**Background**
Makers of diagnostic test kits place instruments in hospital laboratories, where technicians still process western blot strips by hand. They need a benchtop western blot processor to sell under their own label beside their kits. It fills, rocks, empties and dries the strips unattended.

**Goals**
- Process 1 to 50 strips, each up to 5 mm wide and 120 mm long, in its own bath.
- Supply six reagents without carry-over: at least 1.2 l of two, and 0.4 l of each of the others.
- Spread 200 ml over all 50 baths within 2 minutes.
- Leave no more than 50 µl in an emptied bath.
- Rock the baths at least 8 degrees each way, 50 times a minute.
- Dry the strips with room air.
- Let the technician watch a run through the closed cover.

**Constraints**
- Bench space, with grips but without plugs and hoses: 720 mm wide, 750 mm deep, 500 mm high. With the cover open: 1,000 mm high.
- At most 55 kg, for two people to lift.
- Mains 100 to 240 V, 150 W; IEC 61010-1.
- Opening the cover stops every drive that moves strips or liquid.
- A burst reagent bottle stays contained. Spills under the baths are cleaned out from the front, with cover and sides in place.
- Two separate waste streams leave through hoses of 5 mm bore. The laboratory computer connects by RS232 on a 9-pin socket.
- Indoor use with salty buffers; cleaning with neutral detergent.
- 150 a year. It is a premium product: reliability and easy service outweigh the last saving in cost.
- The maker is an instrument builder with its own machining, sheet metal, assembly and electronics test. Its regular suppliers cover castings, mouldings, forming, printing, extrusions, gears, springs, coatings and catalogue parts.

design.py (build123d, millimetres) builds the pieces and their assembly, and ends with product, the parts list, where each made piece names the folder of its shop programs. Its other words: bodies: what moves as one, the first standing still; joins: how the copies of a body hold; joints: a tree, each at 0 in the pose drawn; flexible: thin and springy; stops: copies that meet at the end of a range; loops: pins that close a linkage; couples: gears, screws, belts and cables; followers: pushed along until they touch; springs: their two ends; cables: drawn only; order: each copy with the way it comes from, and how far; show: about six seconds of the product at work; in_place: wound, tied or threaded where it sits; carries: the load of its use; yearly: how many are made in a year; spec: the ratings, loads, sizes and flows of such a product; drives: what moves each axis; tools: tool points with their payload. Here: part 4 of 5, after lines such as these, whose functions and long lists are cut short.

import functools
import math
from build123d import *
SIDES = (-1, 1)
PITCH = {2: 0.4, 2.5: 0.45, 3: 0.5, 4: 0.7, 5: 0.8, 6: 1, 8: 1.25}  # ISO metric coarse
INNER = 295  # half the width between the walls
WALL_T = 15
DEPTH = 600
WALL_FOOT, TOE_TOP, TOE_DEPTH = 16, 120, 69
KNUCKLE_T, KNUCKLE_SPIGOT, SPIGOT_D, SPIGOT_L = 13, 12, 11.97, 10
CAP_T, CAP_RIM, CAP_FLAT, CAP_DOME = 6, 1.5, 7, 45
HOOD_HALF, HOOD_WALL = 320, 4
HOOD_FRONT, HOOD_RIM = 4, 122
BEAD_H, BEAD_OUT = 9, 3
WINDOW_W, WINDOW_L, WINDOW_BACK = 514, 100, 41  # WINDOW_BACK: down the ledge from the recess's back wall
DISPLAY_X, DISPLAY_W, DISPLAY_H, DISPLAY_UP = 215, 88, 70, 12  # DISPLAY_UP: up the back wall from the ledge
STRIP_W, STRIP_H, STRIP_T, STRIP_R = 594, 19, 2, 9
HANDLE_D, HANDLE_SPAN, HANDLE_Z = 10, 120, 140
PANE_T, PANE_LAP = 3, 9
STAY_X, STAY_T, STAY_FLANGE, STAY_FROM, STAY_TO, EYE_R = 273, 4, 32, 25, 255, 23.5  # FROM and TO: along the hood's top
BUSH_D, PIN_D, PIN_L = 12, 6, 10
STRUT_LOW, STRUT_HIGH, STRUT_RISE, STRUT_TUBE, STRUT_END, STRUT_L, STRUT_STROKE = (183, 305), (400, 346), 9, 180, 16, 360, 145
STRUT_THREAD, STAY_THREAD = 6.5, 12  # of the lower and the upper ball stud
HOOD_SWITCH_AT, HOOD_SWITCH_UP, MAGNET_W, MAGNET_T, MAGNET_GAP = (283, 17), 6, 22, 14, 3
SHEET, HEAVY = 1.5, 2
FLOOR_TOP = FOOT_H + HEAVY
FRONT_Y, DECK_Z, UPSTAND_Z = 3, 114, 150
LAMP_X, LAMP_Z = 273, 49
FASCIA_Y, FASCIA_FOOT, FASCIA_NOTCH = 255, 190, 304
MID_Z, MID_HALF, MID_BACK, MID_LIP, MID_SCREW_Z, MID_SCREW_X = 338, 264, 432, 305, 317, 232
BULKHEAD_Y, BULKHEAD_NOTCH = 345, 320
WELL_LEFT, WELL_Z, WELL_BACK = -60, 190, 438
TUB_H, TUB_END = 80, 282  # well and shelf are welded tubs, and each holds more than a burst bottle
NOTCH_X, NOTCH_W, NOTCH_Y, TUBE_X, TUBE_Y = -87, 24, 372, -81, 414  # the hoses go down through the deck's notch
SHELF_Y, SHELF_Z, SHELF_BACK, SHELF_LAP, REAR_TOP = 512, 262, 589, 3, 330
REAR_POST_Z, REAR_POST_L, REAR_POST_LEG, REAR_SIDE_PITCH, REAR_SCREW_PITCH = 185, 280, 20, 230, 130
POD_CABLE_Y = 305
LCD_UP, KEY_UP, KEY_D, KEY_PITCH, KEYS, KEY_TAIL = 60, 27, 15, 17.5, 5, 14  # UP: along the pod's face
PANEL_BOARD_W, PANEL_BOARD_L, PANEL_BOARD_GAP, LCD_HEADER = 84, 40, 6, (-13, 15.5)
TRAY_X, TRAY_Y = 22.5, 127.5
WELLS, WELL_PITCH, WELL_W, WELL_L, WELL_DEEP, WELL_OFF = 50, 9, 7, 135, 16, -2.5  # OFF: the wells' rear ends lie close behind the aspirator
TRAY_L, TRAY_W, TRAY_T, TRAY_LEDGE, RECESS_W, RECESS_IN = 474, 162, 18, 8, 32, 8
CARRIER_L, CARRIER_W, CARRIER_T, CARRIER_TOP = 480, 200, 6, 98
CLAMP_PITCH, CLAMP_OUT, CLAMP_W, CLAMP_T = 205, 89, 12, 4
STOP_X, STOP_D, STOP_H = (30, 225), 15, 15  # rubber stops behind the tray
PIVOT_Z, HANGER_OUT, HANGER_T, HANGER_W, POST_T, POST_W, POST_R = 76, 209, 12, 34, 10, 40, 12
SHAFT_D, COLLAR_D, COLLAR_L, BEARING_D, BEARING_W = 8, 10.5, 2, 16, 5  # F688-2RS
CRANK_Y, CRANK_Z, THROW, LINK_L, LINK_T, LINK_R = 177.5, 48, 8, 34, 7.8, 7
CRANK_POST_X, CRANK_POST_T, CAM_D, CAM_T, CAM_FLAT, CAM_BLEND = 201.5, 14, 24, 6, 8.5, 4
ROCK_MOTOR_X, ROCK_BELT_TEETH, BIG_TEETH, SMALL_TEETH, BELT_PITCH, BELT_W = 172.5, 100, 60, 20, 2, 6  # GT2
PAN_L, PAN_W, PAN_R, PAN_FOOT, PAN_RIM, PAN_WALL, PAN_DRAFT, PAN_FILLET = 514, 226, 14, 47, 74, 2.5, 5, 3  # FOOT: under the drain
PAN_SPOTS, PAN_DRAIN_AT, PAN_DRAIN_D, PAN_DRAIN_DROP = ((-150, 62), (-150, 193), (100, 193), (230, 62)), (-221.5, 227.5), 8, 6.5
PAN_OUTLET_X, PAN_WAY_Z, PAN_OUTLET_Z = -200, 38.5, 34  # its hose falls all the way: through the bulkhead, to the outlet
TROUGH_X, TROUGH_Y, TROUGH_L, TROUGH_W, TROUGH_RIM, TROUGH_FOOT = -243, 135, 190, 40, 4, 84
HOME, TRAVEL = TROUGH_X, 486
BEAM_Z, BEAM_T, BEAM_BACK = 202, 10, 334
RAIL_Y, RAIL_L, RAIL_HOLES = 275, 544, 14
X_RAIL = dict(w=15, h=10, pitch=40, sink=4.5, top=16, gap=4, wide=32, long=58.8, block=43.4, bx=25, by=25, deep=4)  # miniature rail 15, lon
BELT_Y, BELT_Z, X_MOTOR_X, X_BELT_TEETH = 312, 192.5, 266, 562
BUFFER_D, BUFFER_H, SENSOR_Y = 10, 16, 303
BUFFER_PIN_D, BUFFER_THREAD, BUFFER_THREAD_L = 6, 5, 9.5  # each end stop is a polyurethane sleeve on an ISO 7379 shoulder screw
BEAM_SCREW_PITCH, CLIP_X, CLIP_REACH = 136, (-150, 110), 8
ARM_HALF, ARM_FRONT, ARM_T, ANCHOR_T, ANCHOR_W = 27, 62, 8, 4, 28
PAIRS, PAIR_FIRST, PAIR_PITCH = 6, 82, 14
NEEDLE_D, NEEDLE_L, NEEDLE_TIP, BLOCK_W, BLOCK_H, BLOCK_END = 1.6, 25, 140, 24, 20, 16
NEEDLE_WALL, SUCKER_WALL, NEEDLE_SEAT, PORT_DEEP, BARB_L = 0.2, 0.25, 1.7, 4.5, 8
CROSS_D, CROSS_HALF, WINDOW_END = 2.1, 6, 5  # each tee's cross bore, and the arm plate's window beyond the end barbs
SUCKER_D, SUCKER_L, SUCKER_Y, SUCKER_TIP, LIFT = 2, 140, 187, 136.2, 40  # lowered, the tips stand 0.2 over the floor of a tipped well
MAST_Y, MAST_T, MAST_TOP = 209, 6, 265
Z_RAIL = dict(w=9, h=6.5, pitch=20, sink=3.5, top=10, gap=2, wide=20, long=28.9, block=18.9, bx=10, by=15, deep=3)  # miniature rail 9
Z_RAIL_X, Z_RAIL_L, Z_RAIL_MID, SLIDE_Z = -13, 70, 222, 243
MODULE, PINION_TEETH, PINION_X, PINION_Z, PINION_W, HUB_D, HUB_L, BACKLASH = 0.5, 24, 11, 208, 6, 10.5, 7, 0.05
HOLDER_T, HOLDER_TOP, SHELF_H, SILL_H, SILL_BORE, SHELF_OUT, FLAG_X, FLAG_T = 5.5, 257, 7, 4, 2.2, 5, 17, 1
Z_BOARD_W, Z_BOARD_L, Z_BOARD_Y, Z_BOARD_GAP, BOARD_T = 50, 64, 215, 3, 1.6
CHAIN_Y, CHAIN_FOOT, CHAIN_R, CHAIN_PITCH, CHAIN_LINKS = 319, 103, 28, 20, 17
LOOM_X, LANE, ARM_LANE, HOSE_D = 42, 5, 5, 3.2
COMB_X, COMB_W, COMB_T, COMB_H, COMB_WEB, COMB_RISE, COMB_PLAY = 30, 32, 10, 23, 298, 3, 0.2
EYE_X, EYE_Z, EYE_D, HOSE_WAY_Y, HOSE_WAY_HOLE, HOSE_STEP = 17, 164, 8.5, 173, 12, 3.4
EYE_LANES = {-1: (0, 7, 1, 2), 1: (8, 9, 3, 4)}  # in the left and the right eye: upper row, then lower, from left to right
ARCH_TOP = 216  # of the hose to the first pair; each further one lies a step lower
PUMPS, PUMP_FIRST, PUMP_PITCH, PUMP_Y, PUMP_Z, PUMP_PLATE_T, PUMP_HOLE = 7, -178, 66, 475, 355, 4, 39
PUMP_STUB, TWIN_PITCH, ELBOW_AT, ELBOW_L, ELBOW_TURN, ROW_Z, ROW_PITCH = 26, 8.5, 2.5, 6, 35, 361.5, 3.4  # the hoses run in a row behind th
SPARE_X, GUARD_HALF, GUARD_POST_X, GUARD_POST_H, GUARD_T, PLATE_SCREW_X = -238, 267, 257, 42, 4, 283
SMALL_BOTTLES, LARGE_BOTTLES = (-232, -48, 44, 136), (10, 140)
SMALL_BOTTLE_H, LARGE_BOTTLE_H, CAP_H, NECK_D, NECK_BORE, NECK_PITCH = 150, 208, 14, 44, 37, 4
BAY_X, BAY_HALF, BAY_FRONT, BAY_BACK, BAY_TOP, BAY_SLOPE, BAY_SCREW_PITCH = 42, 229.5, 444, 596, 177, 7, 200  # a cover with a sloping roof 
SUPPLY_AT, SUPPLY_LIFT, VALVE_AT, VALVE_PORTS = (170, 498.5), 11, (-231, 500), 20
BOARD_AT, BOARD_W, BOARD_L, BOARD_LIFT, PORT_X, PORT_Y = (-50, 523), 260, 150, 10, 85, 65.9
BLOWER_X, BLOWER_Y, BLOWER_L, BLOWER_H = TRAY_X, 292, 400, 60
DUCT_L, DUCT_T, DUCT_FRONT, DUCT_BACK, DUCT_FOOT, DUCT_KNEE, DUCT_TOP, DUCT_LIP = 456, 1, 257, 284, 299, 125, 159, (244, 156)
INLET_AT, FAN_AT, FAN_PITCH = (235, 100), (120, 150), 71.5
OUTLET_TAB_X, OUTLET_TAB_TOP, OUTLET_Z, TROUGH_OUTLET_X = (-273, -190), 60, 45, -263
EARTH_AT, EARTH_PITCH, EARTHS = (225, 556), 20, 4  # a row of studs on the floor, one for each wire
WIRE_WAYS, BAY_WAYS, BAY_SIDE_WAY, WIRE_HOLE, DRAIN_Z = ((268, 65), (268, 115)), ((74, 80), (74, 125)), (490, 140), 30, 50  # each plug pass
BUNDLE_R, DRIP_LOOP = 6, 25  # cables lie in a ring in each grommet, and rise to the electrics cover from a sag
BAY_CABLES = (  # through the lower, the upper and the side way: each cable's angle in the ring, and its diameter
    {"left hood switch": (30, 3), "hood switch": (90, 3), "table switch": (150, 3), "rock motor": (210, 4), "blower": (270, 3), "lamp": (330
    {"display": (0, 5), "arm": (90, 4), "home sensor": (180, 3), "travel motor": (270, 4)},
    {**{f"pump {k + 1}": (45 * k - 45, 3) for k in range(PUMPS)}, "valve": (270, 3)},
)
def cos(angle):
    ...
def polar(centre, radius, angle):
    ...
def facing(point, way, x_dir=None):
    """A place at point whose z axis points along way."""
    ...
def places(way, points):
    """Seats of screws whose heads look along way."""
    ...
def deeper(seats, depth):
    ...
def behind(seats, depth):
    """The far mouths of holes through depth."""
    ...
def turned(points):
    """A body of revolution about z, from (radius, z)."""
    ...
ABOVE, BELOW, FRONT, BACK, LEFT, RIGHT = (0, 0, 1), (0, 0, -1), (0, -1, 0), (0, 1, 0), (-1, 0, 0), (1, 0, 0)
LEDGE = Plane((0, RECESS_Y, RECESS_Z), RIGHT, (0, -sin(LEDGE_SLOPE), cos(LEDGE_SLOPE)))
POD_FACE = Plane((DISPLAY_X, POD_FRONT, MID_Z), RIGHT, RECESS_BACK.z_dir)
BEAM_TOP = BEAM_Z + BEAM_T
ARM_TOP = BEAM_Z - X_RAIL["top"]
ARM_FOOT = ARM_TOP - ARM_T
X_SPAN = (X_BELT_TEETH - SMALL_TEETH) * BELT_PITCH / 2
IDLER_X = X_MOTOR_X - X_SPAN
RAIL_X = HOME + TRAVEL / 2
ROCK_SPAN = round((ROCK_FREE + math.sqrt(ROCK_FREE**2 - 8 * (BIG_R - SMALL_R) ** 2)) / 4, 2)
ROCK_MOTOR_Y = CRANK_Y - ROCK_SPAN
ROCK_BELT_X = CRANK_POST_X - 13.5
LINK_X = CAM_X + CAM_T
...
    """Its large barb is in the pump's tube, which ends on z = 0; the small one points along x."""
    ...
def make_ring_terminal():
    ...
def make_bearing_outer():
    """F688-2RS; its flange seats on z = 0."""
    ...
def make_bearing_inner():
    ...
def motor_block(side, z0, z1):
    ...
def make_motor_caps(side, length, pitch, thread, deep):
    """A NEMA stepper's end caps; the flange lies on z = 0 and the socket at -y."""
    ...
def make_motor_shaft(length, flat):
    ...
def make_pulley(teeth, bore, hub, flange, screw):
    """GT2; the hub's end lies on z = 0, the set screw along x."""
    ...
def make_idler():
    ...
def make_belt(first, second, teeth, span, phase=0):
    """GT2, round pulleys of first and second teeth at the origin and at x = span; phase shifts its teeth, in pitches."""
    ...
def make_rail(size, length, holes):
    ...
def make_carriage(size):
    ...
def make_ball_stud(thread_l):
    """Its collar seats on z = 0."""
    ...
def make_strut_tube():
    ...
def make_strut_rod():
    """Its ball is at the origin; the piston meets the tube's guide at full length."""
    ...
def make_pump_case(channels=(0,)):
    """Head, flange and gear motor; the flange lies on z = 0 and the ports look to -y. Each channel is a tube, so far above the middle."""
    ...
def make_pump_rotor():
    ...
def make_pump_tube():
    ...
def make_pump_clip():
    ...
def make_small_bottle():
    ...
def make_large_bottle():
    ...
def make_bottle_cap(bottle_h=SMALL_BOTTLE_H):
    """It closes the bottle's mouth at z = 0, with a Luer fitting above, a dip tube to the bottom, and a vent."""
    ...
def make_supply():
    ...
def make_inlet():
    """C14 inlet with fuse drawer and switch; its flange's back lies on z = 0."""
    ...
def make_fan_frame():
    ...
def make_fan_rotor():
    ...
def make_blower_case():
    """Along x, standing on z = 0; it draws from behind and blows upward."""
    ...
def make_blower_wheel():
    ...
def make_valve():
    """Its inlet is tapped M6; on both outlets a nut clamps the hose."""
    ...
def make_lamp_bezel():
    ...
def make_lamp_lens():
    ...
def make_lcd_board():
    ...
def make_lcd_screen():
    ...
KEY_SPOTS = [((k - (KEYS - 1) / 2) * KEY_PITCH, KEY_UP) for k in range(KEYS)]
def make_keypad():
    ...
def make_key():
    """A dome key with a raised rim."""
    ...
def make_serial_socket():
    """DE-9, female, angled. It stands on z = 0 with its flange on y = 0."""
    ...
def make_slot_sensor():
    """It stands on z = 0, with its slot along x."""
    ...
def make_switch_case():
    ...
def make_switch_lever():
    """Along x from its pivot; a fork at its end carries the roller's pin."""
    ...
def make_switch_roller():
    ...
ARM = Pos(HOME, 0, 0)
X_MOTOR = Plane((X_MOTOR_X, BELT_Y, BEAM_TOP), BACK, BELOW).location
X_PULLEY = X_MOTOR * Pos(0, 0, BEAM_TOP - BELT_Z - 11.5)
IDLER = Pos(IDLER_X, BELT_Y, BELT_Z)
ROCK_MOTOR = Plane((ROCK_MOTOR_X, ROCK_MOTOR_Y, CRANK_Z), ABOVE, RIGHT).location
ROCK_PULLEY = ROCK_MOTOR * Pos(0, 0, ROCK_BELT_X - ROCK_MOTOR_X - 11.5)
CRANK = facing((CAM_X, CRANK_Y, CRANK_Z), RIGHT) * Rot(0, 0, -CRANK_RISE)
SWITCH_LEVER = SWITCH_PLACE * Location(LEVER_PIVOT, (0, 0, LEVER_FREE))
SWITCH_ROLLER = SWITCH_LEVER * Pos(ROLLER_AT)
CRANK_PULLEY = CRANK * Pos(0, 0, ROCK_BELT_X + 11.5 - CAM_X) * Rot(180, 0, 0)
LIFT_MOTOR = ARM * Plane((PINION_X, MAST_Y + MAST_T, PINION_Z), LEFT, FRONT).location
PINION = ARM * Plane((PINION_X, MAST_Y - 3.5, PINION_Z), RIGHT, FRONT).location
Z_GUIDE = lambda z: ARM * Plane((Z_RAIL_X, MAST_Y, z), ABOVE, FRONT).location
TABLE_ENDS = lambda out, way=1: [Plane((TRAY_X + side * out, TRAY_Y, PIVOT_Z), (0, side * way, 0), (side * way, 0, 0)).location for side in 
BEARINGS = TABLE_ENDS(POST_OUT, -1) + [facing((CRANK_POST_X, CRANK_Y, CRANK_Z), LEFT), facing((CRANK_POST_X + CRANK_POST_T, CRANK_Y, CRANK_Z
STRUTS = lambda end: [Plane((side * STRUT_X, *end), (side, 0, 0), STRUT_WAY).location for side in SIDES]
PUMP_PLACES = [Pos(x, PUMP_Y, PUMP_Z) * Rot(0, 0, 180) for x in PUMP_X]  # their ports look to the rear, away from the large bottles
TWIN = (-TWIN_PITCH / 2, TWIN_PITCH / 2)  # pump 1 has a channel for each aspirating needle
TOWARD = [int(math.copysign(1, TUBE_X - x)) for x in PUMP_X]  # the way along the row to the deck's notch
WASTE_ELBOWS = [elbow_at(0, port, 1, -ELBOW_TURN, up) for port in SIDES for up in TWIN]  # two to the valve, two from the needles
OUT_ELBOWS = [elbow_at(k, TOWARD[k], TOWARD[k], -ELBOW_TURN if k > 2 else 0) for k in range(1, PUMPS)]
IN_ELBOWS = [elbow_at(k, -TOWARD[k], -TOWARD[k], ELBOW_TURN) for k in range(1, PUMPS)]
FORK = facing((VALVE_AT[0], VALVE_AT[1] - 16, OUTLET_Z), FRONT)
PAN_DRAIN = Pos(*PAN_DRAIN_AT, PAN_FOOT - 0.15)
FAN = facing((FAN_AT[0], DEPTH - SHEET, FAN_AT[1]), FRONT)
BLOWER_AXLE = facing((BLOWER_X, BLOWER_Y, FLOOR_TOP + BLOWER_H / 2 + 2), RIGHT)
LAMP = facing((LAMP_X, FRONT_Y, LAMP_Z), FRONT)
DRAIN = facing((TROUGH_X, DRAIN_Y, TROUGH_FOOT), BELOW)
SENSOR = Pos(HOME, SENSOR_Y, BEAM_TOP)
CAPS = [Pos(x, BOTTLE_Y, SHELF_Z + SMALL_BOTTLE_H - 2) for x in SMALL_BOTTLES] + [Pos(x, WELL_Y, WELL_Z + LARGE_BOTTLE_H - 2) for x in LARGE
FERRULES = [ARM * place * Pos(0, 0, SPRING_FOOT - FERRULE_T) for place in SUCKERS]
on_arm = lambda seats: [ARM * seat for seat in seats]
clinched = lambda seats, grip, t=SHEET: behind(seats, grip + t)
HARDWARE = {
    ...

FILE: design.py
    "Wall screw": ("ISO10642 M5x20", WALL_SEATS),
    "Wall nut": ("CLINCH M5", behind(WALL_SEATS, WALL_T)),
    "Strut nut": ("CLINCH M6", behind(STRUT_SEATS, HEAVY)),
    "Stay nut": ("ISO10511 M6", behind(STAY_BALLS, STAY_T)),
    "Cap screw": ("ISO10642 M5x25", deeper(HINGES, -WALL_T - CAP_T)),
    "Knuckle dowel": ("ISO2338 6x16", CLOCK_SEATS),
    "Brace screw": ("ISO7380 M4x6", BRACE_SEATS),
    "Handle washer": ("ISO7089 M5", HANDLE_SEATS),
    "Handle screw": ("ISO7380 M5x16", deeper(HANDLE_SEATS, -1)),
    "Hood buffer": ("FOOT 8x2", places(BELOW, [(side * (INNER + WALL_T / 2), 6, TOE_TOP) for side in SIDES])),
    "Foot washer": ("ISO7089 M8", behind(FEET, HEAVY)),
    "Foot nut": ("ISO4032 M8", behind(FEET, HEAVY + 1.6)),
    "Deck screw": ("ISO7380 M4x8", MID_SEATS + LIP_SEATS),
    "Deck nut": ("CLINCH M4", clinched(POD_SEATS, SHEET)),
    "Pod screw": ("ISO7380 M4x8", POD_SEATS),
    "Pod cover screw": ("ISO7380 M3x6", POD_TOP_SEATS),
    "Pod nut": ("CLINCH M3", clinched(POD_TOP_SEATS, SHEET)),
    "Display standoff": ("STANDOFF M2.5x10", deeper(LCD_SEATS, LCD_BACK + 10)),
    "Display screw": ("ISO4762 M2.5x16", LCD_SEATS),
    "Trough screw": ("ISO7380 M3x8", TROUGH_SEATS),
    "Trough nut": ("CLINCH M3", clinched(TROUGH_SEATS, TROUGH_RIM)),
    "Pan screw": ("ISO7380 M4x8", PAN_FOOT_SEATS + PAN_SEATS),
    "Duct screw": ("ISO7380 M4x8", DUCT_SEATS),
    "Unit screw": ("ISO7380 M4x8", BLOWER_SEATS + VALVE_SEATS),
    "Supply screw": ("ISO7380 M3x16", SUPPLY_SEATS),
    "Board standoff": ("STANDOFF M3x12", deeper(BOARD_SEATS, BOARD_T + BOARD_LIFT + HEAVY)),
    "Board screw": ("ISO7380 M3x6", BOARD_SEATS),
    "Earth stud": ("STUD M4x12", deeper(EARTH_SEATS, HEAVY) + deeper(BONDS.values(), SHEET)),
    "Earth nut": ("ISO10511 M4", deeper(TAG_SEATS, -0.8)),
    "Inlet screw": ("ISO10642 M3x8", INLET_SEATS),
    "Inlet nut": ("CLINCH M3", clinched(INLET_SEATS, 3)),
    "Fan screw": ("ISO7380 M4x35", FAN_SEATS),
    "Fan nut": ("ISO10511 M4", behind(FAN_SEATS, SHEET + 25)),
    "Post screw": ("ISO7380 M4x10", POST_SEATS),
    "Bracket screw": ("ISO7380 M4x6", ROCK_FOOT_SEATS),
    "Bracket nut": ("CLINCH M4", clinched(ROCK_FOOT_SEATS, HEAVY, HEAVY)),
    "Rock motor screw": ("ISO4762 M3x6", ROCK_MOTOR_SEATS),
    "Pulley set screw": ("ISO4026 M3x5", [pulley * facing((7, 0, 3.5), RIGHT) for pulley in (X_PULLEY, ROCK_PULLEY)]),
    "Crank set screw": ("ISO4026 M4x6", [CRANK_PULLEY * facing((9.5, 0, 3.5), RIGHT)]),
    "Switch screw": ("ISO4762 M2x10", SWITCH_SEATS),
    "Hanger screw": ("ISO10642 M4x12", HANGER_SEATS),
    "Lug screw": ("ISO10642 M4x12", LUG_SEATS),
    "Rail screw": ("ISO4762 M3x12", RAIL_SEATS),
    "Clip screw": ("ISO7380 M3x8", CLIP_SEATS),
    "Travel motor screw": ("ISO4762 M3x14", X_MOTOR_SEATS),
    "Idler screw": ("ISO4762 M5x35", [facing((IDLER_X, BELT_Y, BELT_Z - 4.5), BELOW)]),
    "Idler washer": ("ISO7089 M5", [Pos(IDLER_X, BELT_Y, BEAM_TOP)]),
    "Idler nut": ("ISO10511 M5", [Pos(IDLER_X, BELT_Y, BEAM_TOP + 1)]),
    "Carriage screw": ("ISO4762 M3x8", on_arm(CARRIAGE_SEATS)),
    "Mast screw": ("ISO4762 M3x10", on_arm(MAST_SEATS)),
    "Block screw": ("ISO4762 M3x16", on_arm(BLOCK_SEATS)),
    "Grip screw": ("ISO4762 M3x16", on_arm(GRIP_SEATS)),
    "Comb screw": ("ISO4762 M3x30", on_arm(COMB_SEATS)),
    "Guide screw": ("ISO4762 M3x25", on_arm(GUIDE_SEATS)),
    "Block plug": ("ISO2338 2x6", on_arm(deeper(CROSS_SEATS, BLOCK_W / 2 - CROSS_HALF))),
    "Cover screw": ("ISO7380 M3x6", on_arm(COVER_SEATS)),
    "Lift rail screw": ("ISO4762 M3x8", on_arm(Z_RAIL_SEATS)),
    "Lift motor screw": ("ISO7380 M2.5x8", on_arm(Z_MOTOR_SEATS)),  # low heads, which pass under the lift carriage
    "Lift stop": ("ISO2338 3x12", on_arm(deeper([Z_STOP], MAST_T))),
    "Pinion set screw": ("ISO4026 M3x3", [PINION * facing((5, 0, -HUB_L / 2), RIGHT)]),
    "Holder screw": ("ISO4762 M3x8", on_arm(HOLDER_SEATS)),
    "Rack screw": ("ISO7380 M2.5x12", on_arm(RACK_SEATS)),
    "Z board screw": ("ISO7380 M3x10", on_arm(Z_BOARD_SEATS)),
    "Pump screw": ("ISO7380 M3x6", PUMP_SEATS),
    "Plate screw": ("ISO7380 M4x10", PLATE_SEATS),
    "Guard screw": ("ISO4762 M4x50", GUARD_SEATS),
}


def copies(piece, seats):
    return [seat * piece for seat in seats]


def hardware(name):
    return copies(standard(HARDWARE[name][0]), HARDWARE[name][1])


if __name__ == "__main__":
    HERE = Location()
    assembly = Compound(children=[
        HERE * make_floor_pan(),  # Floor pan-1
        *copies(make_liner(), [Pos(-INNER - HEAVY, 0, 0), Pos(INNER, 0, 0)]),  # Liner
        *copies(make_deck_pin(), DECK_PINS),  # Deck pin
        HERE * make_left_wall(),  # Left wall-1
        HERE * make_right_wall(),  # Right wall-1
        HERE * make_front_panel(),  # Front panel-1
        *copies(make_table_apron(), [Pos(TRAY_X, TRAY_Y, 0) * Rot(0, 0, turn) for turn in (0, 180)]),  # Table apron
        HERE * make_fascia(),  # Fascia-1
        HERE * make_fascia_stiffener(),  # Fascia stiffener-1
        HERE * make_drip_strip(),  # Drip strip-1
        HERE * make_middle_deck(),  # Middle deck-1
        HERE * make_bulkhead(),  # Bulkhead-1
        HERE * make_chain_shelf(),  # Chain shelf-1
        Pos(CHAIN_BEND, CHAIN_Y, CHAIN_LOW + CHAIN_R) * make_chain_links(),  # Chain links-1
        *copies(make_chain_end(), CHAIN_ENDS),  # Chain end
        HERE * make_bottle_well(),  # Bottle well-1
        *copies(make_well_end(), [Pos(WELL_LEFT - SHEET, 0, 0), Pos(TUB_END, 0, 0)]),  # Well end
        HERE * make_bottle_shelf(),  # Bottle shelf-1
        *copies(make_shelf_end(), [Pos(-TUB_END - SHEET, 0, 0), Pos(TUB_END, 0, 0)]),  # Shelf end
        HERE * make_electrics_cover(),  # Electrics cover-1
        HERE * make_electrics_roof(),  # Electrics roof-1
        *copies(make_rear_post(), [Location((0, 0, 2 * REAR_POST_Z), (0, 180, 0)), HERE]),  # Rear post
        HERE * make_rear_panel(),  # Rear panel-1
        HERE * make_drip_pan(),  # Drip pan-1
        PAN_DRAIN * make_pan_drain(),  # Pan drain-1
        *copies(make_pan_spacer(), [Pos(*spot, FLOOR_TOP) for spot in PAN_SPOTS]),  # Pan spacer
        *copies(make_foot(), FEET),  # Foot
        HERE * make_hood(),  # Hood-1
        LEDGE.location * Pos(0, -WINDOW_BACK - WINDOW_L / 2, -HOOD_WALL - PANE_T) * make_window(),  # Window-1
        facing((0, HOOD_FRONT, HOOD_RIM + BEAD_H), FRONT) * make_handle_strip(),  # Handle strip-1
        Pos(0, HOOD_FRONT - STRIP_T, HANDLE_Z) * make_handle(),  # Handle-1
        HERE * make_left_stay(),  # Left stay-1
        HERE * make_right_stay(),  # Right stay-1
        HERE * make_hood_brace(),  # Hood brace-1
        *copies(make_hinge_knuckle(), HINGES),  # Hinge knuckle
        *copies(make_hinge_cap(), deeper(HINGES, -WALL_T)),  # Hinge cap
        *copies(make_hinge_bush(), deeper(HINGES, INNER - STAY_X - STAY_T)),  # Hinge bush
        *copies(make_shoulder_screw(PIN_D, PIN_L, 5, 8), behind(HINGES, KNUCKLE_T)),  # Hinge pin
        *copies(make_ball_stud(STRUT_THREAD), STRUT_SEATS),  # Strut ball
        *copies(make_ball_stud(STAY_THREAD), STAY_BALLS),  # Stay ball
        *copies(make_strut_tube(), STRUTS(STRUT_LOW)),  # Strut tube
        *copies(make_strut_rod(), STRUTS(STRUT_HIGH)),  # Strut rod
        *copies(make_damper_body(), DAMPERS),  # Damper body
        *copies(make_damper_rod(), DAMPERS),  # Damper rod
        *copies(make_panel_nut(10, 13), DAMPER_SEATS + behind(DAMPER_SEATS, PUMP_PLATE_T)),  # Damper nut
        *copies(turned([(0, -28), (4, -28), (4, HOOD_SWITCH_UP), (0, HOOD_SWITCH_UP)]), HOOD_SWITCHES),  # Hood switch
        *copies(make_panel_nut(8, 13), HOOD_SWITCHES + behind(HOOD_SWITCHES, SHEET)),  # Hood switch nut
        *copies(make_hood_magnet(), [Pos(side * HOOD_SWITCH_AT[0], HOOD_FRONT + HOOD_WALL, DECK_Z + HOOD_SWITCH_UP + MAGNET_GAP) for side in SIDES]),  # Hood magnet
        HERE * make_pod_base(),  # Pod base-1
        HERE * make_pod_cover(),  # Pod cover-1
        LCD_PLACE * make_lcd_board(),  # Display board-1
        LCD_PLACE * make_lcd_screen(),  # Display screen-1
        *copies(sleeve(2.7, 5, 0, PANEL_BOARD_GAP), deeper(LCD_SEATS, BOARD_T + PANEL_BOARD_GAP)),  # Display spacer
        PANEL_BOARD_PLACE * make_panel_board(),  # Panel board-1
        POD_FACE.location * make_keypad(),  # Keypad-1
        POD_FACE.location * Pos(*KEY_SPOTS[0], 0.8) * make_key(),  # Start key-1
        *copies(make_key(), [POD_FACE.location * Pos(*spot, 0.8) for spot in KEY_SPOTS[1:]]),  # Key
        LAMP * make_lamp_bezel(),  # Lamp bezel-1
        LAMP * make_lamp_lens(),  # Lamp lens-1
        *copies(make_panel_nut(10, 13), behind([LAMP], SHEET)),  # Lamp nut
        Pos(TROUGH_X, TROUGH_Y, DECK_Z) * make_wash_trough(),  # Wash trough-1
        DRAIN * make_barb(6, 3.5, 11),  # Drain barb-1
        Pos(TRAY_X, TRAY_Y, CARRIER_TOP) * make_tray(),  # Tray-1
        Pos(TRAY_X, TRAY_Y, CARRIER_TOP) * make_carrier(),  # Carrier-1
        *copies(make_tray_dowel(), deeper(DOWELS, CARRIER_T) + PILOTS),  # Tray dowel
        *copies(make_buffer(STOP_D, STOP_H), STOP_SEATS),  # Tray stop

        *copies(make_tray_clamp(), CLAMPS),  # Tray clamp
        *copies(make_thumb_screw(), deeper(CLAMPS, -TRAY_LEDGE - CLAMP_T)),  # Thumb screw
        TABLE_ENDS(HANGER_OUT + HANGER_T)[0] * make_hanger(),  # Hanger-1
        *copies(make_stub_shaft(), TABLE_ENDS(HANGER_OUT + HANGER_T)),  # Stub shaft
        *copies(make_pivot_post(), TABLE_ENDS(POST_OUT)),  # Pivot post
        *copies(make_bearing_outer(), BEARINGS),  # Bearing outer ring
        *copies(make_bearing_inner(), BEARINGS),  # Bearing inner ring
        facing((CRANK_POST_X, CRANK_Y, CRANK_Z), RIGHT) * make_crank_post(),  # Crank post-1
        CRANK * make_crank(),  # Crank-1
        CRANK_PULLEY * sleeve(SHAFT_D + 0.1, COLLAR_D, -1, 0),  # Crank shim-1
        CRANK_PULLEY * make_pulley(BIG_TEETH, SHAFT_D, 20, 42, 4),  # Crank pulley-1
        Plane((LINK_X + 0.1, *CRANK_PIN), (0, CRANK_Y - CRANK_PIN[0], LUG_Z - CRANK_PIN[1]), RIGHT).location * make_rock_link(),  # Rock link-1
        *copies(make_shoulder_screw(5, 8, 4, 5.5), [facing((LINK_X, *CRANK_PIN), RIGHT), facing((LUG_X, CRANK_Y, LUG_Z), LEFT)]),  # Link pin
        TABLE_ENDS(HANGER_OUT + HANGER_T)[1] * make_rock_lug(),  # Rock lug-1
        HERE * make_rock_motor_bracket(),  # Rock motor bracket-1
        SWITCH_PLACE * make_switch_case(),  # Table switch-1
        SWITCH_LEVER * make_switch_lever(),  # Switch lever-1
        SWITCH_ROLLER * make_switch_roller(),  # Switch roller-1
        *copies(make_motor_caps(42.3, 40, 31, 3, 4.5), [X_MOTOR, ROCK_MOTOR]),  # Motor caps
        *copies(motor_block(42.3, -32, -7), [X_MOTOR, ROCK_MOTOR]),  # Motor stator
        *copies(make_motor_shaft(24, 20), [X_MOTOR, ROCK_MOTOR]),  # Motor shaft
        *copies(make_pulley(SMALL_TEETH, 5, 16, 16, 3), [X_PULLEY, ROCK_PULLEY]),  # Motor pulley
        facing((ROCK_BELT_X, ROCK_MOTOR_Y, CRANK_Z), RIGHT) * make_belt(SMALL_TEETH, BIG_TEETH, ROCK_BELT_TEETH, ROCK_SPAN, 0.75),  # Rock belt-1
        HERE * make_beam(),  # Beam-1
        facing((RAIL_X, RAIL_Y, BEAM_Z), BELOW) * make_rail(X_RAIL, RAIL_L, RAIL_HOLES),  # Travel rail-1
        facing((HOME, RAIL_Y, BEAM_Z), BELOW) * make_carriage(X_RAIL),  # Travel carriage-1
        *copies(sleeve(BUFFER_PIN_D, BUFFER_D, 0, BUFFER_H), BUFFERS),  # Travel buffer
        *copies(make_shoulder_screw(BUFFER_PIN_D, BUFFER_H, BUFFER_THREAD, BUFFER_THREAD_L), BUFFERS),  # Buffer pin
        IDLER * make_idler(),  # Idler wheel-1
        IDLER * sleeve(5.05, 8, -4.5, 4.5),  # Idler hub-1
        IDLER * sleeve(5.3, 8, 4.5, BEAM_Z - BELT_Z),  # Idler spacer-1
        IDLER * make_belt(SMALL_TEETH, SMALL_TEETH, X_BELT_TEETH, X_SPAN),  # Travel belt-1
        SENSOR * turned([(0, -13.5), (4, -13.5), (4, 16), (2.5, 18), (0, 18)]),  # Home sensor-1
        *copies(make_panel_nut(8, 13), [SENSOR, *behind([SENSOR], BEAM_T)]),  # Sensor nut
        ARM * make_arm_plate(),  # Arm plate-1
        *[ARM * Pos(*way, ARM_TOP) * make_grommet(HOSE_WAY_HOLE, EYE_D, ARM_T) for way in HOSE_WAYS],  # Arm grommet
        ARM * Pos(*ARM_CABLE_WAY, ARM_TOP) * make_split_grommet(ARM_CABLE_HOLE, 8, ARM_T),  # Arm cable grommet-1
        ARM * make_belt_anchor(),  # Belt anchor-1
        ARM * make_belt_grip(),  # Belt grip-1
        ARM * make_tube_comb(),  # Tube comb-1
        ARM * make_hose_guide(),  # Hose guide-1
        ARM * make_needle_block(),  # Needle block-1
        *copies(make_barb(5, 1.2, BARB_L), on_arm(BARB_SEATS)),  # Needle barb
        *copies(make_dispensing_needle(), [ARM * Pos(*spot, NEEDLE_TIP) for spot in NEEDLES]),  # Dispensing needle
        ARM * make_mast(),  # Mast-1
        Z_GUIDE(Z_RAIL_MID) * make_rail(Z_RAIL, Z_RAIL_L, 4),  # Lift rail-1
        Z_GUIDE(SLIDE_Z) * make_carriage(Z_RAIL),  # Lift carriage-1
        LIFT_MOTOR * make_motor_caps(28, 32, 23, 2.5, 2.5),  # Lift motor caps-1
        LIFT_MOTOR * motor_block(28, -24, -7),  # Lift motor stator-1
        LIFT_MOTOR * Rot(0, 0, 180) * make_motor_shaft(20, 15),  # Lift motor shaft-1
        PINION * make_pinion(),  # Pinion-1
        ARM * Pos(RACK_X, HOLDER_Y + HOLDER_T, RACK_FOOT) * make_rack(),  # Rack-1
        ARM * make_needle_holder(),  # Needle holder-1
        ARM * make_home_flag(),  # Home flag-1
        *copies(make_aspirating_needle(), on_arm(deeper(SUCKERS, -SUCKER_TIP))),  # Aspirating needle
        *copies(make_needle_collar(), FERRULES),  # Needle collar
        *copies(standard("ISO4026 M2.5x2.5"), [collar * FERRULE_SEAT for collar in FERRULES]),  # Needle set screw
        *copies(make_needle_spring(), on_arm(deeper(SUCKERS, -SPRING_FOOT))),  # Needle spring
        *copies(sleeve(3.2, 5.5, 0, Z_BOARD_GAP), on_arm(deeper(Z_BOARD_SEATS, BOARD_T + Z_BOARD_GAP))),  # Z board spacer
        ARM * Z_BOARD_PLACE * make_z_board(),  # Z board-1
        ARM * facing((FLAG_X, HOLDER_Y - FLAG_T / 2, MAST_TOP + Z_BOARD_GAP), BELOW) * make_slot_sensor(),  # Lift sensor-1
        ARM * make_arm_cover(),  # Arm cover-1
        HERE * make_pump_plate(),  # Pump plate-1
        HERE * make_pump_guard(),  # Pump guard-1
        *copies(sleeve(4.3, 8, 0, GUARD_POST_H), deeper(GUARD_SEATS, GUARD_T + GUARD_POST_H)),  # Guard post
        Pos(SPARE_X, PUMP_Y, PUMP_Z) * make_hole_plug(),  # Hole plug-1
        PUMP_PLACES[0] * make_pump_case(TWIN),  # Waste pump case-1
        PUMP_PLACES[0] * make_pump_rotor(),  # Waste pump rotor-1
        *copies(make_pump_tube(), [PUMP_PLACES[0] * Pos(0, 0, up) for up in TWIN]),  # Waste pump tube
        PUMP_PLACES[0] * make_pump_clip(),  # Waste pump clip-1
        *copies(make_pump_case(), PUMP_PLACES[1:]),  # Pump case
        *copies(make_pump_rotor(), PUMP_PLACES[1:]),  # Pump rotor
        *copies(make_pump_tube(), PUMP_PLACES[1:]),  # Pump tube
        *copies(make_pump_clip(), PUMP_PLACES[1:]),  # Pump clip
        *copies(make_pump_elbow(), WASTE_ELBOWS + OUT_ELBOWS + IN_ELBOWS),  # Pump elbow
        *copies(make_small_bottle(), [Pos(x, BOTTLE_Y, SHELF_Z) for x in SMALL_BOTTLES[:2]]),  # Clear bottle
        *copies(make_small_bottle(), [Pos(x, BOTTLE_Y, SHELF_Z) for x in SMALL_BOTTLES[2:]]),  # Amber bottle
        *copies(make_large_bottle(), [Pos(x, WELL_Y, WELL_Z) for x in LARGE_BOTTLES]),  # Large bottle
        *copies(make_bottle_cap(LARGE_BOTTLE_H), CAPS[4:]),  # Large cap
        CAPS[0] * make_bottle_cap(),  # White cap-1
        CAPS[1] * make_bottle_cap(),  # Green cap-1
        CAPS[2] * make_bottle_cap(),  # Blue cap-1
        CAPS[3] * make_bottle_cap(),  # Yellow cap-1
        Pos(*SUPPLY_AT, SUPPLY_Z) * make_supply(),  # Power supply-1
        *copies(sleeve(3.2, 7, 0, SUPPLY_LIFT), behind(SUPPLY_SEATS, HEAVY)),  # Supply spacer
        Pos(*BOARD_AT, BOARD_Z) * make_main_board(),  # Main board-1
        Pos(BOARD_AT[0] + PORT_X, BOARD_AT[1] + BOARD_L / 2, BOARD_Z + BOARD_T) * make_serial_socket(),  # Serial socket-1
        Pos(*VALVE_AT, FLOOR_TOP) * make_valve(),  # Waste valve-1
        FORK * make_y_piece(),  # Y piece-1
        *copies(make_ring_terminal(), TAG_SEATS),  # Earth tag
        INLET_PLACE * make_inlet(),  # Mains inlet-1
        FAN * make_fan_frame(),  # Fan frame-1
        FAN * make_fan_rotor(),  # Fan rotor-1
        Pos(BLOWER_X, BLOWER_Y, FLOOR_TOP) * make_blower_case(),  # Blower case-1
        BLOWER_AXLE * make_blower_wheel(),  # Blower wheel-1
        HERE * make_duct_base(),  # Duct base-1
        HERE * make_air_duct(),  # Air duct-1
        *copies(make_waste_outlet(), WASTE_SEATS),  # Waste outlet
        *copies(make_drain_outlet(), DRAIN_SEATS),  # Drain outlet
        *copies(make_panel_nut(10, 14), behind(WASTE_SEATS + DRAIN_SEATS, HEAVY)),  # Outlet nut
        *copies(make_split_grommet(WIRE_HOLE, 22), WIRE_SEATS),  # Wire grommet
        BAY_WIRE_SEATS[0] * make_sealing_grommet(BAY_CABLES[0]),  # Lower bay grommet-1
        BAY_WIRE_SEATS[1] * make_sealing_grommet(BAY_CABLES[1]),  # Upper bay grommet-1
        BAY_WIRE_SEATS[2] * make_sealing_grommet(BAY_CABLES[2]),  # Side bay grommet-1
        *copies(make_grommet(16, 8), DRAIN_WAYS),  # Drain grommet
        TUBE_SEATS[0] * make_loom_grommet(),  # Loom grommet-1
        TUBE_SEATS[1] * make_grommet(WIRE_HOLE, 25),  # Tube grommet-1
        *copies(make_cable_clip(), [Pos(x, SENSOR_Y, BEAM_TOP) for x in CLIP_X]),  # Cable clip
        *hardware("Floor side screw"),  # Floor side screw
        *hardware("Floor nut"),  # Floor nut
        *hardware("Front screw"),  # Front screw
        *hardware("Front nut"),  # Front nut
        *hardware("Fascia screw"),  # Fascia screw
        *hardware("Fascia nut"),  # Fascia nut
        *hardware("Stiffener screw"),  # Stiffener screw
        *hardware("Stiffener nut"),  # Stiffener nut
        *hardware("Bulkhead screw"),  # Bulkhead screw
        *hardware("Bulkhead nut"),  # Bulkhead nut
        *hardware("Chain shelf screw"),  # Chain shelf screw
        *hardware("Chain shelf nut"),  # Chain shelf nut
        *hardware("Chain end nut"),  # Chain end nut
        *hardware("Chain screw"),  # Chain screw
        *hardware("Chain nut"),  # Chain nut
        *hardware("Bay screw"),  # Bay screw
        *hardware("Bay nut"),  # Bay nut
        *hardware("Well screw"),  # Well screw
        *hardware("Well nut"),  # Well nut
        *hardware("Shelf screw"),  # Shelf screw
        *hardware("Shelf nut"),  # Shelf nut
        *hardware("Rear side screw"),  # Rear side screw
        *hardware("Rear side nut"),  # Rear side nut
        *hardware("Rear screw"),  # Rear screw
        *hardware("Rear nut"),  # Rear nut
        *hardware("Beam screw"),  # Beam screw
        *hardware("Wall screw"),  # Wall screw
        *hardware("Wall nut"),  # Wall nut
        *hardware("Strut nut"),  # Strut nut
        *hardware("Stay nut"),  # Stay nut
        *hardware("Cap screw"),  # Cap screw
        *hardware("Knuckle dowel"),  # Knuckle dowel
        *hardware("Brace screw"),  # Brace screw
        *hardware("Handle washer"),  # Handle washer
        *hardware("Handle screw"),  # Handle screw
        *hardware("Hood buffer"),  # Hood buffer
        *hardware("Foot washer"),  # Foot washer
        *hardware("Foot nut"),  # Foot nut
        *hardware("Deck screw"),  # Deck screw
        *hardware("Deck nut"),  # Deck nut
        *hardware("Pod screw"),  # Pod screw
        *hardware("Pod cover screw"),  # Pod cover screw
        *hardware("Pod nut"),  # Pod nut
        *hardware("Display standoff"),  # Display standoff
        *hardware("Display screw"),  # Display screw
        *hardware("Trough screw"),  # Trough screw
        *hardware("Trough nut"),  # Trough nut
        *hardware("Pan screw"),  # Pan screw
        *hardware("Duct screw"),  # Duct screw
        *hardware("Unit screw"),  # Unit screw
        *hardware("Supply screw"),  # Supply screw
        *hardware("Board standoff"),  # Board standoff
        *hardware("Board screw"),  # Board screw
        *hardware("Earth stud"),  # Earth stud
        *hardware("Earth nut"),  # Earth nut
        *hardware("Inlet screw"),  # Inlet screw
        *hardware("Inlet nut"),  # Inlet nut
        *hardware("Fan screw"),  # Fan screw
        *hardware("Fan nut"),  # Fan nut
        *hardware("Post screw"),  # Post screw
        *hardware("Bracket screw"),  # Bracket screw
        *hardware("Bracket nut"),  # Bracket nut
        *hardware("Rock motor screw"),  # Rock motor screw
        *hardware("Pulley set screw"),  # Pulley set screw
        *hardware("Crank set screw"),  # Crank set screw
        *hardware("Switch screw"),  # Switch screw
        *hardware("Hanger screw"),  # Hanger screw
        *hardware("Lug screw"),  # Lug screw
        *hardware("Rail screw"),  # Rail screw
        *hardware("Clip screw"),  # Clip screw
        *hardware("Travel motor screw"),  # Travel motor screw
        *hardware("Idler screw"),  # Idler screw
        *hardware("Idler washer"),  # Idler washer
        *hardware("Idler nut"),  # Idler nut
        *hardware("Carriage screw"),  # Carriage screw
        *hardware("Mast screw"),  # Mast screw
        *hardware("Block screw"),  # Block screw
        *hardware("Grip screw"),  # Grip screw
        *hardware("Comb screw"),  # Comb screw
        *hardware("Guide screw"),  # Guide screw
        *hardware("Block plug"),  # Block plug
        *hardware("Cover screw"),  # Cover screw
        *hardware("Lift rail screw"),  # Lift rail screw
        *hardware("Lift motor screw"),  # Lift motor screw
        *hardware("Lift stop"),  # Lift stop
        *hardware("Pinion set screw"),  # Pinion set screw
        *hardware("Holder screw"),  # Holder screw
        *hardware("Rack screw"),  # Rack screw
        *hardware("Z board screw"),  # Z board screw
        *hardware("Pump screw"),  # Pump screw
        *hardware("Plate screw"),  # Plate screw
        *hardware("Guard screw"),  # Guard screw
    ])


# Cables and tubes
PLUGS = {  # sockets on the main board
    "supply": (116, -40), "travel motor": (30, -62), "rock motor": (62, -62), "arm": (96, -62), "display": (112, 8), "home sensor": (116, 34), "hood switch": (96, 38), "left hood switch": (96, 50), "table switch": (96, 26), "lamp": (96, 12), "blower": (-116, 44), "fan": (-116, 26), "valve": (-116, 8),
    **{f"pump {k + 1}": (-108 + 16 * k, -62) for k in range(PUMPS)},
}
Z_PLUGS = {"arm": (12, 21), "motor": (-13, 21)}  # on the Z board
PANEL_PLUGS = {"ribbon": (0, 0), "keypad": (0, -14)}  # on the panel board


def run(d, finish, *legs):
    """A cable or tube along corner points, bent at 3.2 diameters. Each leg is a body's name and its points; between legs it hangs free."""
    through = []
    for body, *corners in legs:
        points = [Vector(p) + (Vector(HOME, 0, 0) if body != "frame" else Vector()) for p in corners]
        ways = [(b - a).normalized() for a, b in zip(points, points[1:])]
        marks = [(points[0], ways[0])]
        for k, (a, b) in enumerate(zip(ways, ways[1:]), 1):
            back = min(3.2 * d * math.tan(math.radians(a.get_angle(b)) / 2), *((points[k + s] - points[k]).length * (0.5 if 0 < k + s < len(ways) else 1) for s in SIDES))
            marks += [(points[k] - a * back, a), (points[k] + b * back, b)]
        marks.append((points[-1], ways[-1]))
        through += [[body, list(p), list(w)] for k, (p, w) in enumerate(marks) if k == 0 or (p - marks[k - 1][0]).length > 0.5]
    return {"d": d, "finish": finish, "through": through}


def to_plug(name, z=76):
    x, y = BOARD_AT[0] + PLUGS[name][0], BOARD_AT[1] + PLUGS[name][1]
    return (x, y, z), (x, y, BOARD_Z + BOARD_T + 1)


def in_ring(ways, plug):
    """Where a cable lies in the lower or the upper of two ways."""
    return next(polar(way, BUNDLE_R, cables[plug][0]) for way, cables in zip(ways, BAY_CABLES) if plug in cables)


def in_bay(plug):
    """From the foot of a drip loop up under the eave, and through the front of the electrics cover to a socket."""
    x, z = in_ring(BAY_WAYS, plug)
    return (x, BAY_FRONT - 45, z - DRIP_LOOP), (x, BAY_FRONT - 8, z), (x, BAY_FRONT + 20, z), *to_plug(plug, z)


def to_bay(plug, before=43):
    """Through the bulkhead and across to the drip loop."""
    x, z = in_ring(WIRE_WAYS, plug)
    return (x, BULKHEAD_Y - before, z), (x, BULKHEAD_Y + 22, z), *in_bay(plug)


def behind_beam(x, z, plug):
    """Along the beam's back edge, and down beyond the energy chain's reach."""
    lane, rest = BEAM_BACK + 4.5, to_bay(plug)
    return (x, lane, z), (rest[0][0], lane, z), (rest[0][0], lane, CHAIN_HIGH - 9), (*rest[0][:2], CHAIN_HIGH - 20), *rest


def side_way(plug):
    """Through the left wall of the electrics cover."""
    y, z = polar(BAY_SIDE_WAY, BUNDLE_R, BAY_CABLES[2][plug][0])
    return (BAY_X - BAY_HALF - 13, y, z), (BAY_X - BAY_HALF + 16, y, z), *to_plug(plug, z - 25)


def pump_lead(pump):
    start, rest = Vector(PUMP_X[pump] - 10, PUMP_Y, PUMP_Z - 71), side_way(f"pump {pump + 1}")
    (x, y, z), out = rest[0], VALVE_AT[0] - 25
    high = BAY_TOP + 50 + BAY_SIDE_WAY[1] - z
    return run(3, "black plastic", ("frame", start, start - (0, 0, 20), (start.X, y, high), (out + z - BAY_SIDE_WAY[1], y, high), (out + z - BAY_SIDE_WAY[1], y, z - DRIP_LOOP - 10), (x + 4, y, z), *rest[1:]))


def in_chain(k, y):
    """From behind the bulkhead, at y, along the energy chain and round its bend."""
    a, b = lanes(k)
    low, high = CHAIN_LOW + b, CHAIN_HIGH - b
    bend = [polar((CHAIN_BEND, CHAIN_LOW + CHAIN_R), (CHAIN_R - b) / cos(15), angle) for angle in range(255, 90, -30)]
    return (LOOM_X + a, y, low), (LOOM_X + a, CHAIN_Y - a, low), *[(x, CHAIN_Y - a, z) for x, z in bend], (CHAIN_BEND, CHAIN_Y - a, high)


def off_chain(k, y=DUCT_LIP[0] + 6):
    """On the arm: out of the chain's moving end, and forward through the comb."""
    a, b = lanes(k)
    x, z = COMB_X - a, CHAIN_HIGH + COMB_RISE - b
    return (0, CHAIN_Y - a, CHAIN_HIGH - b), (x, CHAIN_Y - a, CHAIN_HIGH - b), (x, RAIL_Y + COMB_T, z), (x, y, z)


def up_the_arm(k, top):
    """From the comb through an eye of the guide, and up through the grommet before it to top."""
    side = next(side for side in SIDES if k in EYE_LANES[side])
    row, column = divmod(EYE_LANES[side].index(k), 2)
    x, up = side * EYE_X + (column - 0.5) * HOSE_STEP, (0.5 - row) * HOSE_STEP
    return "arm", *off_chain(k), (x, MAST_Y + 3, EYE_Z + up), (x, HOSE_WAY_Y + up, EYE_Z + up), (x, HOSE_WAY_Y + up, top)


def elbow_tip(elbow):
    return (elbow * Pos(ELBOW_L, 0, ELBOW_AT)).position


def from_pump(elbow, level, foot):
    """Along the row behind the pumps at its level, forward between two heads, and down through the deck's notch to foot."""
    tip, way = elbow_tip(elbow), Plane(elbow).x_dir
    x, y = TUBE_X - math.copysign(2, way.X), TUBE_Y + (2 - level) * ROW_PITCH
    z = ROW_Z + level * ROW_PITCH if way.Z < -0.1 else tip.Z
    return tip, *([tip + way * (z - tip.Z) / way.Z] if z != tip.Z else []), (x, tip.Y, z), (x, y, z), (x, y, foot)


def to_arm(elbow, k):
    feed = from_pump(elbow, k % 5, CHAIN_LOW + lanes(k)[1])
    return "frame", *feed, *in_chain(k, feed[-1][1])


def reagent_line(pump, pair):
    """It arches inside the arm's cover, and comes down on its barb."""
    k, top, y = (9, 4, 3, 2, 1, 0)[pump - 1], ARCH_TOP - pair * HOSE_STEP, PAIR_Y[pair]
    return run(HOSE_D, "clear", to_arm(OUT_ELBOWS[pump - 1], k), (*up_the_arm(k, top), (0, y, top), (0, y, ARM_FOOT + BARB_L)))


def bottle_line(bottle):
    """It ends in a Luer lock on the cap, and lies over no other bottle."""
    cap, tip, side, top = CAPS[bottle].position, elbow_tip(IN_ELBOWS[bottle]), -TOWARD[bottle + 1], PUMP_Z + GUARD_POST_H
    x, y = tip.X + side * 14, SHELF_Y + 6
    if bottle < len(SMALL_BOTTLES):
        way = (x, y, cap.Z + 24), (cap.X, cap.Y, cap.Z + 24)
    else:
        over, lane = top + 6.5, WELL_BACK + 8 + 4 * (bottle - len(SMALL_BOTTLES))
        way = (x, y, top + 24), (x, PUMP_Y - 3, over), (x, lane, over), (cap.X + 50, lane, over), (cap.X + 50, cap.Y, over), (cap.X + 20, cap.Y, cap.Z + 25), (cap.X, cap.Y, cap.Z + 25)
    return run(HOSE_D, "clear", ("frame", tip, tip + Plane(IN_ELBOWS[bottle]).x_dir * 11, (x, y, top - 4), *way, (cap.X, cap.Y, cap.Z + 11)))


def waste_lines():
    """Each aspirating needle has its own hose and pump channel; they join only at the valve."""
    top, valve, lines = SUCKER_TIP + SUCKER_L, Vector(*VALVE_AT, OUTLET_Z), []
    for k, side in enumerate(SIDES):
        lane, needle = 7 + k, (side * WELL_PITCH / 2, SUCKER_Y)
        port, outlet = (FORK * Pos(-side * 4, 0, 18)).position, WASTE_SEATS[k].position
        fall = from_pump(WASTE_ELBOWS[k], k, WELL_Z - 40)
        hole = side * (EYE_X + HOSE_STEP / 2), HOSE_WAY_Y - HOSE_STEP / 2  # its arch leans the hose to the far side of the cover's hole
        rise = *up_the_arm(lane, ARCH_TOP + 10), (*hole, MAST_TOP), (*hole, SUCKER_ARCH)
        lines += [
            run(HOSE_D, "clear", to_arm(WASTE_ELBOWS[2 + k], lane), rise, (f"needle {k + 1}", (*needle, SUCKER_ARCH), (*needle, top))),
            run(HOSE_D, "clear", ("frame", *fall, (port.X, fall[-1][1], port.Z), port)),
            run(4, "clear", ("frame", valve + (side * VALVE_PORTS / 2, 26, 0), outlet - (0, 18, 0))),
        ]
    trough, pan = (seat.position - (0, 18, 0) for seat in DRAIN_SEATS)
    barb = PAN_DRAIN.position + (0, 16, -PAN_DRAIN_DROP)
    return lines + [
        run(7, "clear", ("frame", DRAIN.position - (0, 0, 11), (TROUGH_X, DRAIN_Y, DRAIN_Z), (TROUGH_X, BULKHEAD_Y + 20, DRAIN_Z), (trough.X, BAY_FRONT - 10, trough.Z), trough)),
        run(7, "clear", ("frame", barb, barb + (0, 12, 0), (pan.X, BULKHEAD_Y - 20, PAN_WAY_Z), (pan.X, BULKHEAD_Y + 8, PAN_WAY_Z), pan - (0, 10, 0), pan)),
    ]

def wiring():
    terminal = lambda k: [(SUPPLY_AT[0] + 71, SUPPLY_AT[1] + 9.5 * (3 - k), SUPPLY_Z + up) for up in (45, 16)]
    tab = lambda x, y, end: [(INLET_PLACE * Pos(x, y, -far)).position for far in (32, DEPTH - end)]
    socket = lambda motor, side, length, out: [(motor * Pos(0, -side / 2 - 3 - s, 4.5 - length)).position for s in (0, out)]
    plug = lambda board, at, out: [(board * Pos(*at, BOARD_T + s)).position for s in (1, out)]
    tag = lambda stud: [(stud * Pos(0, y, 2)).position for y in (15.5, 34)]
    onward = lambda points, by: [*points, Vector(points[-1]) + by]
    earths = [onward(tab(0, -11, EARTH_AT[1] - 3), (0, 0, -19)), terminal(2)[::-1], *[onward(tag(stud), by) for stud, by in zip(BONDS.values(), ((0, -30, 0), (-18, 12, -18)))]]
    x_motor, rock_motor, lift_motor = socket(X_MOTOR, 42.3, 40, 17), socket(ROCK_MOTOR, 42.3, 40, 14), [p - (HOME, 0, 0) for p in socket(LIFT_MOTOR, 28, 32, 14)]
    switch, blower, clipped = (SWITCH_PLACE * Pos(0.8, -9.2, 3.2)).position, Vector(BLOWER_X + BLOWER_L / 2 + 30, BLOWER_Y, WIRE_WAYS[0][1] - 14), BEAM_TOP + 2.5
    past_blower = lambda name: [Vector(to_bay(name, BULKHEAD_Y - FASCIA_Y + 5)[0]) - (0, 0, 20), *to_bay(name)]
    spare = lambda out, back, on: [(x, y, z) for (x, z), y in ((out, 235), (back, 235), (back, 75), (on, 75), (on, 235))]  # an S beside or under the pan, by which the front panel comes off wired
    tail = plug(PANEL_BOARD_PLACE, PANEL_PLUGS["keypad"], 9)
    return [
        *[run(2.5, finish, ("frame", *tab(x, 14, terminal(k)[0][1]), *terminal(k))) for k, (x, finish) in enumerate(((-7, "brown plastic"), (7, "blue plastic")))],
        *[run(2.5, "green plastic", ("frame", *start, tag(stud)[1] + (0, 0, 38), *tag(stud)[::-1])) for stud, start in zip(EARTH_SEATS, earths)],
        *[run(2.5, finish, ("frame", *terminal(k)[::-1], *[Vector(p) + (0, y, 0) for p in to_plug("supply")])) for k, y, finish in ((6, -2.5, "black plastic"), (4, 2.5, "red plastic"))],
        run(4, "grey plastic", ("frame", *x_motor, *behind_beam(x_motor[1].X, x_motor[1].Z, "travel motor"))),
        run(3, "black plastic", ("frame", (HOME, SENSOR_Y, BEAM_TOP + 18), (HOME, SENSOR_Y, BEAM_TOP + 34), (HOME + 30, SENSOR_Y, BEAM_TOP + 34), (CLIP_X[0] - 25, SENSOR_Y, clipped), (CLIP_X[1] + 25, SENSOR_Y, clipped), *behind_beam(CLIP_X[1] + 55, BEAM_TOP + 13, "home sensor"))),
        run(5, "grey plastic", ("frame", *plug(PANEL_BOARD_PLACE, PANEL_PLUGS["ribbon"], 18), (DISPLAY_X, POD_CABLE_Y, MID_Z + 7), (DISPLAY_X, POD_CABLE_Y, MID_Z - 35), *behind_beam(DISPLAY_X + 15, BEAM_TOP + 58, "display"))),
        run(1, "clear", ("frame", *[POD_FACE.from_local_coords((0, KEY_TAIL, -deep)) for deep in (0, 10)], tail[1] - POD_FACE.y_dir * 16, *tail[::-1])),
        run(4, "grey plastic", ("frame", *rock_motor, (ROCK_MOTOR_X - 20, 222, 34), *past_blower("rock motor"))),
        run(3, "black plastic", ("frame", switch, switch + (0, 20, 0), *past_blower("table switch"))),
        run(3, "black plastic", ("frame", (LAMP_X, FRONT_Y + 22, LAMP_Z), *spare((LAMP_X, LAMP_Z), (260, 33), (279, 25)), *to_bay("lamp"))),
        run(3, "black plastic", ("frame", (*HOOD_SWITCH_AT, DECK_Z - 28), (*HOOD_SWITCH_AT, PAN_RIM - 2), *spare(*[(285, PAN_RIM - 2 - 20 * k) for k in range(3)]), *to_bay("hood switch"))),
        # The left switch's cable lies on the front panel's lower flange, between the panel and its nuts
        run(3, "black plastic", ("frame", *[(-HOOD_SWITCH_AT[0], HOOD_SWITCH_AT[1], z) for z in (DECK_Z - 28, PAN_RIM - 2)], *[(x, FRONT_Y + 4.5, FLOOR_TOP + 3.5) for x in (-HOOD_SWITCH_AT[0], 289)],
                                  *spare(*[(289, FLOOR_TOP + 3.5 + 20 * k) for k in range(3)]), *to_bay("left hood switch"))),
        run(3, "black plastic", ("frame", blower, blower + (16, 0, 0), *to_bay("blower", 25))),
        run(3, "black plastic", ("frame", (FAN_AT[0] - 40, DEPTH - 10, FAN_AT[1] - 25), (FAN_AT[0] - 70, DEPTH - 10, FAN_AT[1] - 25), *to_plug("fan", 110))),
        run(3, "black plastic", ("frame", *[(x, VALVE_AT[1], FLOOR_TOP + 58) for x in (VALVE_AT[0] + 19, side_way("valve")[0][0])], *side_way("valve"))),
        *[pump_lead(k) for k in range(PUMPS)],
        run(4, "black plastic", ("frame", *in_bay("arm")[::-1], *in_chain(ARM_LANE, BULKHEAD_Y + 27)),
            ("arm", *off_chain(ARM_LANE, RAIL_Y - 12), (*ARM_CABLE_WAY, CHAIN_HIGH), (*ARM_CABLE_WAY, 215), *plug(Z_BOARD_PLACE, Z_PLUGS["arm"], 25)[::-1])),
        run(3, "grey plastic", ("arm", *lift_motor, *plug(Z_BOARD_PLACE, Z_PLUGS["motor"], 14)[::-1])),
    ]


# The parts list
def made(folder, material, finish, **more):
    return {"folder": folder, "material": material, "finish": finish, **more}


def unit(name, **pieces):
    """The pieces of one bought unit: material, finish, grams and threads."""
    return {key.replace("_", " "): {"bought": name, "material": material, "finish": finish, "grams": grams, **({"threads": threads} if threads else {})} for key, (material, finish, grams, *threads) in pieces.items()}


def thread(d, start, end, male=False, pitch=None):
    start, end = (p if isinstance(p, tuple) else (0, 0, p) for p in (start, end))
    return {"male": male, "d": d, "pitch": pitch or PITCH[d], "from": list(start), "to": list(end)}


def tapped(d, points, depth):
    return [thread(d, p, (*p[:2], p[2] + depth)) for p in points]


def names(piece, numbers=None):
    """Copies of a piece: so many, those numbered, or all of a catalogue part."""
    numbers = numbers or len(HARDWARE[piece][1])
    return [f"{piece}-{k}" for k in (range(1, numbers + 1) if isinstance(numbers, int) else numbers)]


def one(*pieces):
    return [f"{piece}-1" for piece in pieces]


def put(what, way=None, travel=60):
    what = [what] if isinstance(what, str) else what
    return [{"put": what, **({"from": list(way), "travel": travel} if way else {})}]


def fit(*pieces, only=None, travel=None, **more):
    """Steps that put catalogue hardware in, each along its own axis."""
    steps = []
    for piece in pieces:
        size, seats = HARDWARE[piece]
        ways = {}
        for k, seat in enumerate(seats, 1):
            if not only or k in only:
                ways.setdefault(tuple(round(v, 4) + 0 for v in Plane(seat).z_dir), []).append(f"{piece}-{k}")
        for way, what in ways.items():
            steps += put(what, way, travel or (float(size.split("x")[1]) + 2 if "x" in size else 8))
    return [{**step, **more} for step in steps]


def aside(name, first, *steps, way=ABOVE, travel=400, path=None):
    """A group that is built on the bench and then put in."""
    last = [{"put": ["@" + name], "path": path}] if path else put("@" + name, way, travel)
    return [{"group": name, "steps": put(first) + [s for more in steps for s in more]}, *last]


def both(step):
    """Steps for the left side and the right; step takes the copy's number, and the ways outward and inward."""
    return [s for k, side in enumerate(SIDES, 1) for s in step(k, (side, 0, 0), (-side, 0, 0))]


def earthed(panel=None):
    """Steps for a panel's earth stud, tag and nut, or for the floor's row."""
    numbers = [EARTHS + 1 + list(BONDS).index(panel)] if panel else range(1, EARTHS + 1)
    way = Plane(TAG_SEATS[numbers[0] - 1]).z_dir
    return put(names("Earth stud", numbers), -way, 16) + put(names("Earth tag", numbers), way, 15) + fit("Earth nut", only=numbers, travel=15)


def pressed(piece, into, only=None):
    return [[name, into, "press"] for name in names(piece, only)]


def hinge(name, on, at, axis, limits=None, moves=None, **more):
    return {"name": name, "type": "hinge", "on": on, "moves": moves or name, "at": list(at), "axis": list(axis), **({"range": limits} if limits else {}), **more}


LIGHT, GREY, DARK, BLACK = "#d6d5d7 paint", "#8f9092 paint", "#3a3a3d paint", "#1c1c1e paint"
STEEL, ALLOY, SHEET_ALLOY, STAINLESS, ACETAL = "steel DC01", "aluminium 6061-T6", "aluminium 5052-H32", "stainless steel 303", "acetal (POM)"
WALLS, STAYS, HANGERS = ("Left wall-1", "Right wall-1"), ("Left stay-1", "Right stay-1"), ("Hanger-1", "Rock lug-1")
BOTTLES = names("Clear bottle", 2) + names("Amber bottle", 2) + names("Large bottle", 2)
BOTTLE_CAPS = ["White cap-1", "Green cap-1", "Blue cap-1", "Yellow cap-1", "Large cap-1", "Large cap-2"]
NECK = lambda top, male=False: thread(NECK_D, top, top + 2 - CAP_H, male, NECK_PITCH)
PUMP_PART = lambda k, part: f"Pump {part}-{k - 1}" if k > 1 else f"Waste pump {part}-1"
PUMP_PARTS = lambda k: [PUMP_PART(k, part) for part in ("case", "rotor", "clip", "tube")] + ["Waste pump tube-2"] * (k == 1)
CHAIN_PARTS = one("Chain links") + names("Chain end", 2)
GROMMETS = {
    "Bulkhead": names("Wire grommet", 2) + names("Drain grommet", 2) + one("Loom grommet"), "Middle deck": ["Wire grommet-3"], "Electrics cover": one("Lower bay grommet", "Upper bay grommet", "Side bay grommet"),
    "Bottle well": one("Tube grommet"), "Arm plate": names("Arm grommet", 2) + one("Arm cable grommet"),
}
MOTOR_PARTS = lambda k: [f"Motor {part}-{k}" for part in ("caps", "stator", "shaft")]
BEARING_PARTS = lambda k: [f"Bearing {ring} ring-{k}" for ring in ("outer", "inner")]
WELL_AT = lambda pair: round(TRAY_X + (2 * pair + 0.5 - (WELLS - 1) / 2) * WELL_PITCH - HOME, 1)  # the travel to a pair of wells
DRAIN_TILT = 25  # the crank's angle that tips the wells towards the lowered aspirator
ARM_BODIES = {
    "arm": names("Arm grommet", 2) + ["Chain end-2"] + names("Chain screw", (3, 4)) + names("Chain nut") + one("Arm plate", "Arm cable grommet", "Travel carriage", "Belt anchor", "Belt grip", "Tube comb", "Hose guide", "Needle block", "Mast", "Lift rail", "Lift motor caps", "Lift motor stator", "Lift stop", "Z board", "Lift sensor", "Arm cover") + names("Needle barb", PAIRS) + names("Block plug") + names("Dispensing needle", 2 * PAIRS) + names("Z board spacer", 2)
    + [name for screw in ("Carriage", "Mast", "Block", "Grip", "Comb", "Guide", "Cover", "Lift rail", "Lift motor", "Z board") for name in names(f"{screw} screw")],
    "lift": one("Needle holder", "Lift carriage", "Rack", "Home flag") + names("Needle spring", 2) + names("Holder screw") + names("Rack screw"),
    **{f"needle {k}": [f"Aspirating needle-{k}", f"Needle collar-{k}", f"Needle set screw-{k}"] for k in (1, 2)},
    "lift motor": one("Lift motor shaft", "Pinion", "Pinion set screw"),
}
ARM_PUSHED = {copy: [120, 0, 0] for body in ARM_BODIES.values() for copy in body}

product = {
    "name": "Benchtop western blot processor, 50 strips",
    "yearly": 150,
    "pieces": {
        "Floor pan": made("floor_pan", STEEL, GREY),
        "Liner": made("liner", STEEL, "#b4b5b7 paint"),
        "Left wall": made("left_wall", "PVC", DARK),
        "Right wall": made("right_wall", "PVC", DARK),
        "Front panel": made("front_panel", STEEL, GREY),
        "Table apron": made("table_apron", STEEL, GREY),
        "Fascia": made("fascia", STEEL, GREY),
        "Fascia stiffener": made("fascia_stiffener", SHEET_ALLOY, "aluminium"),
        "Drip strip": made("drip_strip", STEEL, GREY),
        "Middle deck": made("middle_deck", STEEL, GREY),
        "Bulkhead": made("bulkhead", STEEL, BLACK),
        "Chain shelf": made("chain_shelf", STEEL, "zinc steel"),
        "Bottle well": made("bottle_well", STEEL, BLACK),
        "Well end": made("well_end", STEEL, BLACK),
        "Bottle shelf": made("bottle_shelf", STEEL, BLACK),
